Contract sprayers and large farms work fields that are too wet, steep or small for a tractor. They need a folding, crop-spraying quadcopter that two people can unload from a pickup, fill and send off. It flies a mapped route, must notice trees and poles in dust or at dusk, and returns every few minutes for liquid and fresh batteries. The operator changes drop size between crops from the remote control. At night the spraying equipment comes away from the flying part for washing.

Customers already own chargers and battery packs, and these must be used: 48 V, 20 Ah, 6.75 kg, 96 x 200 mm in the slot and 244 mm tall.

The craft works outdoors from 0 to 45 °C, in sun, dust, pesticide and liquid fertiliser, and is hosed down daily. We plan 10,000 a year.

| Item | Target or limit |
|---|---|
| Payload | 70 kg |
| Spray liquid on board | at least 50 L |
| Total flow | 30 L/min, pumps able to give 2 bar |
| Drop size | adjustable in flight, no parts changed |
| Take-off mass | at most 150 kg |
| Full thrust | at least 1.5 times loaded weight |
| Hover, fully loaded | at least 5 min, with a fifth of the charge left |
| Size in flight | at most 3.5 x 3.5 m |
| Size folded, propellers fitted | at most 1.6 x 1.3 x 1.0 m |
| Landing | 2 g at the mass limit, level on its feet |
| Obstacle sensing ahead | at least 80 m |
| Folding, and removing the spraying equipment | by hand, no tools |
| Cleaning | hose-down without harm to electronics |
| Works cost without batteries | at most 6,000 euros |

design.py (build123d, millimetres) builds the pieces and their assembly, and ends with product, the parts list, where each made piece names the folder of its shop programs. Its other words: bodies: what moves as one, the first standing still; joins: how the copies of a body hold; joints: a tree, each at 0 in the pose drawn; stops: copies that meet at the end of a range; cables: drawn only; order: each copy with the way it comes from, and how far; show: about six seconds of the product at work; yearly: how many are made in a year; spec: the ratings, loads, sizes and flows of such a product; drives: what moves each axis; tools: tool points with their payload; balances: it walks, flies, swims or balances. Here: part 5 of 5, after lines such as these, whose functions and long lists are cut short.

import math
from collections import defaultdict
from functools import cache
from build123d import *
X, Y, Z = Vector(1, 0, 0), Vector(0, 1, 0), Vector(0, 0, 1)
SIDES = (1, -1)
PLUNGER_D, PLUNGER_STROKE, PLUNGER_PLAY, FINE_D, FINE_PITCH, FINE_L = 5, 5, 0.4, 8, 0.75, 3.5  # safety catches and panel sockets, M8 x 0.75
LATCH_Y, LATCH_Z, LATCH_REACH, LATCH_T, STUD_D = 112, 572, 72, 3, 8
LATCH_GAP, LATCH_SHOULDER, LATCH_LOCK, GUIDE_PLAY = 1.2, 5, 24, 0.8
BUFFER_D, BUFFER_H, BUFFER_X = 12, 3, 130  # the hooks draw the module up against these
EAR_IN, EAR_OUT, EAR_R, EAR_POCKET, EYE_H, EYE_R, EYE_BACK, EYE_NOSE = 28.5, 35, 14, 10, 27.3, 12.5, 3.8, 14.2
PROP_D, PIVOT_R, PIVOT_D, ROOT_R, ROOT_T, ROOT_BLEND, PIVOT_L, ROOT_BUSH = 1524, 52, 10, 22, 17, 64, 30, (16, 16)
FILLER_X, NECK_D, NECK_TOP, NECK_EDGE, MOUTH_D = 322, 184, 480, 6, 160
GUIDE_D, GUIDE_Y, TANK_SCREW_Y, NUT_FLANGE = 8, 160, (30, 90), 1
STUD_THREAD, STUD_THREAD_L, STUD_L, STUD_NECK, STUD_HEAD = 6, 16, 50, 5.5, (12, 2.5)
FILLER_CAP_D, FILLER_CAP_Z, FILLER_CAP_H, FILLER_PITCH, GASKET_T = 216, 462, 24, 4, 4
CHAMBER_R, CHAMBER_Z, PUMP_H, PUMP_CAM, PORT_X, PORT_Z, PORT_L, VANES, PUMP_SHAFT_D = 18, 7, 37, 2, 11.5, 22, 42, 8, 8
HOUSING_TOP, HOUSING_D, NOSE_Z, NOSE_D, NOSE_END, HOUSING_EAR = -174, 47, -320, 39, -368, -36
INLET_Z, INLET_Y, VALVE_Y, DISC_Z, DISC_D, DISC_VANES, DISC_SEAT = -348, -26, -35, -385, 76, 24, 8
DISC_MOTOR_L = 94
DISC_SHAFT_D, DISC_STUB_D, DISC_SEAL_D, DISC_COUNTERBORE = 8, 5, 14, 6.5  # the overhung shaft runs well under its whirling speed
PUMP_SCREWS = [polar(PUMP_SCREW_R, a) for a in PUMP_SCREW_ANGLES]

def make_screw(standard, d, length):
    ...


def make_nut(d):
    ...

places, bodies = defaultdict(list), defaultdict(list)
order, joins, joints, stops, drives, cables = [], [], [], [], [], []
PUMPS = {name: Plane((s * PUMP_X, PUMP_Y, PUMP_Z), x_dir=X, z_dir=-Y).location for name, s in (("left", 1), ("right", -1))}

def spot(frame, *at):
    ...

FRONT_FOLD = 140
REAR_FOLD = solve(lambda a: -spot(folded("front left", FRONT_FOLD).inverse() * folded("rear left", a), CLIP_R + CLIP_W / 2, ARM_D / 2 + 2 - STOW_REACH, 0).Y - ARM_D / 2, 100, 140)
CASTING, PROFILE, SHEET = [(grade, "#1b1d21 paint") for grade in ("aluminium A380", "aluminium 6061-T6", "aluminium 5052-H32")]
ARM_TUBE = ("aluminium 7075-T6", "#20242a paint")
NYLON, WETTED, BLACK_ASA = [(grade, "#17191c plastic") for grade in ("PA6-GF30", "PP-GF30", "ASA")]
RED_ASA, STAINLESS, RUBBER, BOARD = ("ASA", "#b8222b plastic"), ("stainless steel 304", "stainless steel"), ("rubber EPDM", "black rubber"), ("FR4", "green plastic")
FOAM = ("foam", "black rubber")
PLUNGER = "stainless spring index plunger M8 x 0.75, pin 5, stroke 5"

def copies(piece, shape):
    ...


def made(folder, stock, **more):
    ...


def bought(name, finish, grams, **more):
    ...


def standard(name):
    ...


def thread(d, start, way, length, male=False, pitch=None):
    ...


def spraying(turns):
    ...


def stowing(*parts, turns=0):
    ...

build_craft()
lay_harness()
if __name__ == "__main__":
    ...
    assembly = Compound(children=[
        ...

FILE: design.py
        *copies("Screw M4x40", make_screw("ISO4762", 4, 40)),  # Screw M4x40
        *copies("Screw M4x45", make_screw("ISO4762", 4, 45)),  # Screw M4x45
        *copies("Screw M4x55", make_screw("ISO4762", 4, 55)),  # Screw M4x55
        *copies("Screw M4x65", make_screw("ISO4762", 4, 65)),  # Screw M4x65
        *copies("Screw M5x10", make_screw("ISO4762", 5, 10)),  # Screw M5x10
        *copies("Screw M5x12", make_screw("ISO4762", 5, 12)),  # Screw M5x12
        *copies("Screw M5x20", make_screw("ISO4762", 5, 20)),  # Screw M5x20
        *copies("Screw M5x50", make_screw("ISO4762", 5, 50)),  # Screw M5x50
        *copies("Tapping screw 2.9x9.5", make_screw("TAPPING", 2.9, 9.5)),  # Tapping screw 2.9x9.5
        *copies("Tapping screw 3.5x13", make_screw("TAPPING", 3.5, 13)),  # Tapping screw 3.5x13
        *copies("Tapping screw 4.2x9.5", make_screw("TAPPING", 4.2, 9.5)),  # Tapping screw 4.2x9.5
        *copies("Lock nut M4", make_nut(4)),  # Lock nut M4
        *copies("Lock nut M6", make_nut(6)),  # Lock nut M6
        *copies("Lock nut M8", make_nut(8)),  # Lock nut M8
    ])

product = {
    "name": "Folding crop-spraying quadcopter",
    "yearly": 10000,
    # Stainless screws are A2-70; each one that goes into a tapped hole has a locking patch, those of the electronics' covers also a sealing one, and each nut locks itself.
    "pieces": {
        "Upper crossbeam": made("upper_crossbeam", CASTING),
        "Lower crossbeam": made("lower_crossbeam", CASTING),
        "Side beam": made("side_beam", PROFILE),
        "Handle": made("handle", NYLON),
        "Antenna post": made("antenna_post", BLACK_ASA),
        "Battery bay": made("battery_bay", NYLON),
        "Module latch": made("module_latch", STAINLESS),
        "Latch grip": made("latch_grip", RED_ASA),
        "Nose frame": made("nose_frame", CASTING),
        "Hood": made("hood", RED_ASA),
        "Hood gasket": made("hood_gasket", FOAM),
        "Flight case": made("flight_case", CASTING),
        "Flight floor": made("flight_floor", SHEET),
        "Flight gasket": made("flight_gasket", FOAM),
        "Flight board": made("flight_board", BOARD),
        "Hub board": made("hub_board", BOARD),
        "Sensor head": made("sensor_head", CASTING),
        "Head cover": made("head_cover", CASTING),
        "Head gasket": made("head_gasket", FOAM),
        "Radome": made("radome", ("ASA", "#272b31 plastic")),
        "Inner tube": made("inner_tube", ARM_TUBE),
        "Outer tube": made("outer_tube", ARM_TUBE),
        "Tube insert": made("tube_insert", ("aluminium 6061-T6", "aluminium")),
        "Left knuckle": made("left_knuckle", CASTING),
        "Right knuckle": made("right_knuckle", CASTING),
        "Hinge sleeve": made("hinge_sleeve", CASTING),
        "Lock gate": made("lock_gate", ("aluminium 7075-T6", PROFILE[1])),
        "Lock lever": made("lock_lever", ("aluminium 6061-T6", "#b3202a paint")),
        "Controller case": made("controller_case", CASTING),
        "Controller floor": made("controller_floor", SHEET),
        "Controller gasket": made("controller_gasket", FOAM),
        "Controller board": made("controller_board", BOARD),
        "Controller cheek": made("controller_cheek", NYLON),
        "Eye cheek": made("eye_cheek", NYLON),
        "Blade rest": made("blade_rest", NYLON),
        "Stow clip": made("stow_clip", NYLON),
        "Motor mount": made("motor_mount", CASTING),
        "End cap": made("end_cap", RED_ASA),
        "Fin": made("fin", NYLON),
        "Motor base": made("motor_base", CASTING),
        "Motor axle": made("motor_axle", ("stainless steel 303", "stainless steel")),
        "Motor bell": made("motor_bell", CASTING),
        "Outer spacer": made("outer_spacer", ("aluminium 6061-T6", "aluminium")),
        "Inner spacer": made("inner_spacer", ("aluminium 6061-T6", "aluminium")),
        "Lower clamp": made("lower_clamp", PROFILE),
        "Upper clamp": made("upper_clamp", PROFILE),
        "Blade CCW": made("blade_ccw", NYLON),
        "Blade CW": made("blade_cw", NYLON),
        "Blade skin CCW": made("blade_skin_ccw", NYLON),
        "Blade skin CW": made("blade_skin_cw", NYLON),
        "Tank": made("tank", ("HDPE", "#e6e1d5 plastic"), threads=[thread(NECK_D, (s * FILLER_X, 0, NECK_TOP - NECK_EDGE), -Z, FILLER_CAP_H, True, FILLER_PITCH) for s in SIDES]),
        "Filler cap": made("filler_cap", ("PP", "#24211f plastic"), threads=[thread(NECK_D, (0, 0, 0), Z, NECK_TOP - FILLER_CAP_Z, False, FILLER_PITCH)]),
        "Cap gasket": made("cap_gasket", RUBBER),
        "Side rail": made("side_rail", PROFILE),
        "Cross rail": made("cross_rail", PROFILE),
        "Corner plate": made("corner_plate", PROFILE),
        "Left leg socket": made("left_leg_socket", PROFILE),
        "Right leg socket": made("right_leg_socket", PROFILE),
        "Latch stud": made("latch_stud", STAINLESS, threads=[thread(STUD_THREAD, (0, 0, -STUD_L), Z, STUD_THREAD_L, True)]),
        "Leg": made("leg", PROFILE),
        "Crossbar": made("crossbar", PROFILE),
        "Left tee half": made("left_tee_half", NYLON),
        "Right tee half": made("right_tee_half", NYLON),
        "Left foot half": made("left_foot_half", NYLON),
        "Right foot half": made("right_foot_half", NYLON),
        "Foot cap": made("foot_cap", RUBBER),
        "Tank saddle": made("tank_saddle", NYLON),
        "Pump bracket": made("pump_bracket", SHEET),
        "Pump body": made("pump_body", WETTED),
        "Pump cover": made("pump_cover", WETTED),
        "Impeller hub": made("impeller_hub", NYLON),
        "Impeller": made("impeller", ("rubber FKM", "black rubber")),
        "Spray base": made("spray_base", BLACK_ASA),
        "Spray cover": made("spray_cover", BLACK_ASA),
        "Spray gasket": made("spray_gasket", FOAM),
        "Spray board": made("spray_board", BOARD),
        "Stalk mount": made("stalk_mount", NYLON),
        "Stalk": made("stalk", NYLON),
        "Atomizer housing": made("atomizer_housing", CASTING),
        "Feed nose": made("feed_nose", WETTED),
        "Spray disc": made("spray_disc", ("PA6-GF30", "#b9bcc0 plastic")),
        "Stator": bought("frameless outrunner motor 140 x 26, 48 V 4.7 kW, 68 rpm/V", "copper", 1400),
        "Magnet ring": bought("frameless outrunner motor 140 x 26, 48 V 4.7 kW, 68 rpm/V", "#39424a paint", 700),
        "Bearing outer ring": {"bought": "BEARING 6004"},
        "Bearing inner ring": {"bought": "BEARING 6004"},
        "Circlip": bought("circlip DIN 471 20 x 1.2", "stainless steel", 2, material="stainless spring steel 301"),
        "Thrust washer": bought("PTFE thrust washer 10.2 x 44 x 1", "black plastic", 3),
        "Hinge bush": bought("flanged plain bush 10 x 12 x 12, PTFE on bronze", "brass", 4),
        "Hinge bolt": bought("shoulder screw 10 x 70, M8, class 12.9, zinc flake", "zinc steel", 58, threads=[thread(8, (0, 0, -2 * EAR_OUT), -Z, 13, True)]),
        "Blade bolt": bought(f"shoulder screw {PIVOT_D} x {PIVOT_L}, M8, class 12.9, zinc flake", "zinc steel", 33, threads=[thread(8, (0, 0, -PIVOT_L), -Z, 13, True)]),
        "Blade bush": bought("bronze plain bush 10 x 16 x 16 to ISO 2795", "brass", 13),
        "Shear pin": bought("stainless slotted pin 8 x 20 to ISO 8752", "stainless steel", 5),
        "Corner pin": bought("stainless slotted pin 8 x 12 to ISO 8752", "stainless steel", 3),
        "Plunger body": bought(PLUNGER, "stainless steel", 4, threads=[thread(FINE_D, (0, 0, 0), -Z, FINE_L, True, FINE_PITCH)]),
        "Plunger pin": bought(PLUNGER, "black plastic", 4),
        "Buffer": {"bought": f"FOOT {BUFFER_D}x{BUFFER_H}"},
        "Latch washer": bought(f"PTFE washer 8.2 x 16 x {LATCH_GAP}", "black plastic", 0.5),
        "Hose end": bought("spring band clip with the EPDM hose end under it, for a barb of 10", "black rubber", 3, material="rubber EPDM"),
        "Suction hose end": bought("spring band clip with the EPDM hose end under it, for a barb of 13", "black rubber", 4, material="rubber EPDM"),
        "Hose coupling": bought("PP quick coupling with a shut-off valve in each half, barbs 10", "black plastic", 22, material="PP"),
        "Hose clip": bought("nylon P-clip 20, for M5", "black plastic", 2, material="PA6"),
        "Insert grommet": bought("rubber grommet 30 x 33", "black rubber", 1, material="rubber EPDM"),
        "Grommet": bought("rubber grommet 6 x 8", "black rubber", 0.2, material="rubber EPDM"),
        "Lead sleeve": bought("slit rubber grommet 12 x 10, for leads of 4 to 5", "black rubber", 1.2, material="rubber EPDM"),
        "Socket seal": bought("rubber grommet 13.6 x 16", "black rubber", 0.4, material="rubber EPDM"),
        "Well seal": bought("split rubber multi-cable grommet 34", "black rubber", 5, material="rubber EPDM"),
        "Drain valve": bought("rubber drain grommet 8 with a one-way lip", "black rubber", 0.3, material="rubber EPDM"),
        "Cable liner": bought("rubber cable bush 24.5 x 27.6 x 5", "black rubber", 0.7, material="rubber EPDM"),
        "Bolt sleeve": bought("nylon spacer 4.2 x 6 x 44", "white plastic", 0.7, material="PA6"),
        "Port gasket": bought("EPDM flat washer 22 x 31 x 3", "black rubber", 1.3, material="rubber EPDM"),
        "Arm grommet": bought("rubber grommet 21.5 x 24", "black rubber", 0.8, material="rubber EPDM"),
        "Harness grommet": bought("rubber grommet 31 x 34", "black rubber", 1, material="rubber EPDM"),
        "Stud spacer": bought("aluminium spacer 6.2 x 10 x 38.5", "aluminium", 5),
        "Thermal pad": bought("soft silicone thermal pad 76 x 19 x 1.5, 6 W/mK", "grey rubber", 7, material="silicone"),
        "Thermal sleeve": bought("soft silicone thermal pad 122 x 40 x 3, wrapped round", "grey rubber", 32, material="silicone"),
        "Board spacer": bought("nylon spacer 3.2 x 6 x 21", "white plastic", 1),
        "Battery": bought("lithium battery pack 13S 48 V 20 Ah with protection board, fuse, thermistor, CAN, electronic switch with a stop input, and spring catch", "#3a434c plastic", 6750),
        "Battery socket": bought("keyed blade battery socket 60 V, 300 A steady and 500 A peak, with 4 signal contacts, bus bars for ring lugs and a tap with a 30 A fuse", "black plastic", 190),
        "Connector": bought("sealed keyed connector, 6 poles, 60 V 12 A, board socket and plug", "grey plastic", 7),
        "Lead plug": bought("sealed keyed push-pull connector 10 mm, 6 poles, 60 V 7 A, panel socket and plug", "grey plastic", 6, threads=[thread(FINE_D, (0, 0, 0), -Z, FINE_L, True, FINE_PITCH)]),
        "Power plug": bought("sealed keyed connector 60 V, 2 poles of 150 A (250 A peak) and 4 signal poles, board socket and angled plug", "black plastic", 36),
        "Phase plug": bought("sealed keyed latching connector 60 V, 3 poles of 150 A (380 A peak), panel socket and plug", "black plastic", 32),
        "Phase terminal": bought("board power terminal M5, 180 A (380 A peak), with screw and ring lug", "brass", 7),
        "Antenna jack": bought("SMA board jack and plug", "brass", 4),
        "Helix antenna": bought("helix antenna, GNSS and 2.4 GHz", "grey plastic", 18),
        "Cellular antenna": bought("adhesive strip antenna 4G, 90 x 6", "black plastic", 2),
        "Radar": bought("sealed imaging radar sensor 1.5 to 100 m, 12 V 10 W", "grey plastic", 380, threads=[thread(4, (0, 0, s * 20), X, 9) for s in SIDES]),
        "Camera": bought("sealed barrel camera 18 mm, H.264 over USB, 12 V 1 W", "chrome", 20),
        "Fill light": bought("sealed LED lamp 18 mm, 12 V 3 W", "#66717c plastic", 18),
        "Status lamp": bought("LED status lamp 12 V 0.5 W", "black plastic", 5),
        "Level sensor": bought("liquid level sensor 5 V with a two-hole flange", "#d9d6cc plastic", 70, material="PP"),
        "Outlet strainer": bought("PP flanged suction filter 40 L/min with stop valve, 50 mesh, two barbs 13", "#cfc8b8 plastic", 60, material="PP"),
        "Cap vent": bought("push-in breather valve 8 mm", "black plastic", 2, material="PP"),
        "Check valve": bought("PP elbow check valve M10x1, hose 10", "black plastic", 14, threads=[thread(10, (0, INLET_Y, INLET_Z), Y, 10, True, 1)]),
        "Pump motor": bought("sealed brushless pump motor with driver, 50 V 200 W", "black paint", 395, threads=[thread(3, (x, y, 0), -Z, 9) for x, y in PUMP_SCREWS]),
        "Pump motor shaft": bought("sealed brushless pump motor with driver, 50 V 200 W", "stainless steel", 26),
        "Pump seal": bought("FKM shaft seal 8 x 16 x 4", "black rubber", 2, material="rubber FKM"),
        "Pump O-ring": {"bought": "ORING 38x1.5"},
        "Atomizer motor": bought("sealed brushless motor with driver, 36 x 94, 50 V 300 W, 0.3 N m", "aluminium", 380,
                                 threads=[*[thread(3, (s * 12.5, 0, 0), Z, 7) for s in SIDES], thread(FINE_D, (0, 0, DISC_MOTOR_L), -Z, 5, False, FINE_PITCH)]),
        "Atomizer motor shaft": bought("sealed brushless motor with driver, 36 x 94, 50 V 300 W, 0.3 N m", "stainless steel", 36, threads=[thread(3, (0, 0, DISC_Z - NOSE_Z + DISC_SEAT), Z, 8)]),
        "Atomizer seal": bought(f"FKM shaft seal {DISC_SHAFT_D} x {DISC_SEAL_D} x 4", "black rubber", 1, material="rubber FKM"),
        "Rivet nut": bought("closed-end stainless rivet nut M5 with seal", "stainless steel", 3, threads=[thread(5, (0, 0, NUT_FLANGE), -Z, 13)]),
        "Shoulder screw": bought(f"stainless shoulder screw {STUD_D} x {LATCH_SHOULDER}, M6", "stainless steel", 8, threads=[thread(6, (0, 0, 0), -Z, 12, True)]),
        "Wave washer": standard("DIN137 M8"),
        "Rivet": standard("RIVET 5x6.5"),
        "Corner rivet": standard("RIVET 5x5.5"),
        "Guide pin": standard("ISO2338 8x60"),
        "Lock pin": standard("ISO2338 5x28"),
        "Clocking pin": standard("ISO2338 5x12"),
        "Button screw M8x12": standard("ISO7380 M8x12"),
        "Button screw M5x10": standard("ISO7380 M5x10"),
        "Gate screw": standard("ISO4026 M5x10"),
        "Button screw M3x14": standard("ISO7380 M3x14"),
        "Countersunk screw M4x12": standard("ISO10642 M4x12"),
        "Countersunk screw M5x16": standard("ISO10642 M5x16"),
        "Screw M3x6": standard("ISO4762 M3x6"),
        "Screw M3x8": standard("ISO4762 M3x8"),
        "Screw M3x35": standard("ISO4762 M3x35"),
        "Screw M3x50": standard("ISO4762 M3x50"),
        "Screw M4x10": standard("ISO4762 M4x10"),
        "Screw M4x16": standard("ISO4762 M4x16"),
        "Screw M4x40": standard("ISO4762 M4x40"),
        "Screw M4x45": standard("ISO4762 M4x45"),
        "Screw M4x55": standard("ISO4762 M4x55"),
        "Screw M4x65": standard("ISO4762 M4x65"),
        "Screw M5x10": standard("ISO4762 M5x10"),
        "Screw M5x12": standard("ISO4762 M5x12"),
        "Screw M5x20": standard("ISO4762 M5x20"),
        "Screw M5x50": standard("ISO4762 M5x50"),
        "Tapping screw 2.9x9.5": standard("TAPPING 2.9x9.5"),
        "Tapping screw 3.5x13": standard("TAPPING 3.5x13"),
        "Tapping screw 4.2x9.5": standard("TAPPING 4.2x9.5"),
        "Lock nut M4": standard("ISO10511 M4"),
        "Lock nut M6": standard("ISO7040 M6"),
        "Lock nut M8": standard("ISO7040 M8"),
    },
    "bodies": bodies,
    "joins": joins,
    "joints": joints,
    "stops": stops,
    "drives": drives,
    "tools": [{"on": "Tank-1", "at": [0, 0, 320], "payload_kg": 70}],
    # Pack rail: two 13S packs in parallel, 48 V, 345 A in loaded hover and 800 A peak, from the battery sockets' bus bars, on ring lugs. Each pack has its fuse and its switch.
    # Stop: one STOP line joins the flight board, the hub, both packs (pack lead) and the four controllers (signal leads). The button on either pack, or the flight board
    #   at the remote control's stop or when a rotor fails, raises it; both packs then open their switches, which cuts every drive. A broken or earthed line stops nothing in flight.
    # The pack lead also brings each pack's charge, cell voltages and temperature to the flight board, over CAN.
    # Rotors: a pair of 16 mm2 cables from the socket of its side to each controller's power plug (86 A in hover, 200 A peak), and three 12 mm2 leads
    #   by its phase plug to the stator (125 A in hover, 220 A at full thrust, 356 A for a second). All are thin-walled, for 200 C.
    # Hub rail: 48 V, 21 A, fused at 30 A in the socket, by the hub board's 4 mm2 pair. On fuses of their own it feeds each atomizer motor (own driver, 6 A; 8.3 A at top speed on a low pack),
    #   the spray board (8 A, payload lead) and the flight board (0.3 A, link lead). The spray board feeds and commands the two pump motors (own drivers, 4 A each).
    #   In the stalk's plug, plus and minus take two 7 A poles each, which is more than the lead's 10 A fuse passes, and CAN takes the other two.
    # 12 V, 2 A, fused, from the hub board by the link lead: radar, camera and fill light (sensor lead) and status lamp, each lead on a further fuse.
    #   The flight board makes its own 12 V, and takes the hub's through a diode if that fails. The controllers need neither.
    # The boards make their own 3.3 V, gate drive and the level sensor's 5 V. Signal, link, payload and sensor leads carry CAN, the sensor lead also the camera's USB.
    # Six coaxial leads join the GNSS, 2.4 GHz and cellular antennas to the flight board. There are no brakes, encoders or fans.
    "cables": cables,
    "order": order,
    "balances": True,
    "show": [
        {"move": spraying(0.5), "seconds": 1},
        {"move": spraying(2), "seconds": 2, "steady": True},
        {"move": stowing("catch"), "seconds": 0.2},
        {"move": stowing("lever", "blade 1", "blade 2"), "seconds": 0.7},
        {"move": stowing("gate", "rotor", turns=2), "seconds": 0.6},
        {"move": {"front left arm": FRONT_FOLD, "front right arm": FRONT_FOLD}, "seconds": 1},
        {"move": {"rear left arm": REAR_FOLD - 4, "rear right arm": REAR_FOLD - 4}, "seconds": 1},
    ],
    "spec": {
        "grams": 54000, "volts": 48, "watts": 18800,
        "loads": [{"on": f"Motor axle-{k + 1}", "newtons": 540, "way": Z} for k in range(4)],
        "flows": [{"of": "water", "bar": 2, "in": spot(at, -PORT_X, 2 - PORT_L, PORT_Z), "out": spot(at, PORT_X, 2 - PORT_L, PORT_Z)} for at in PUMPS.values()],
    },
}
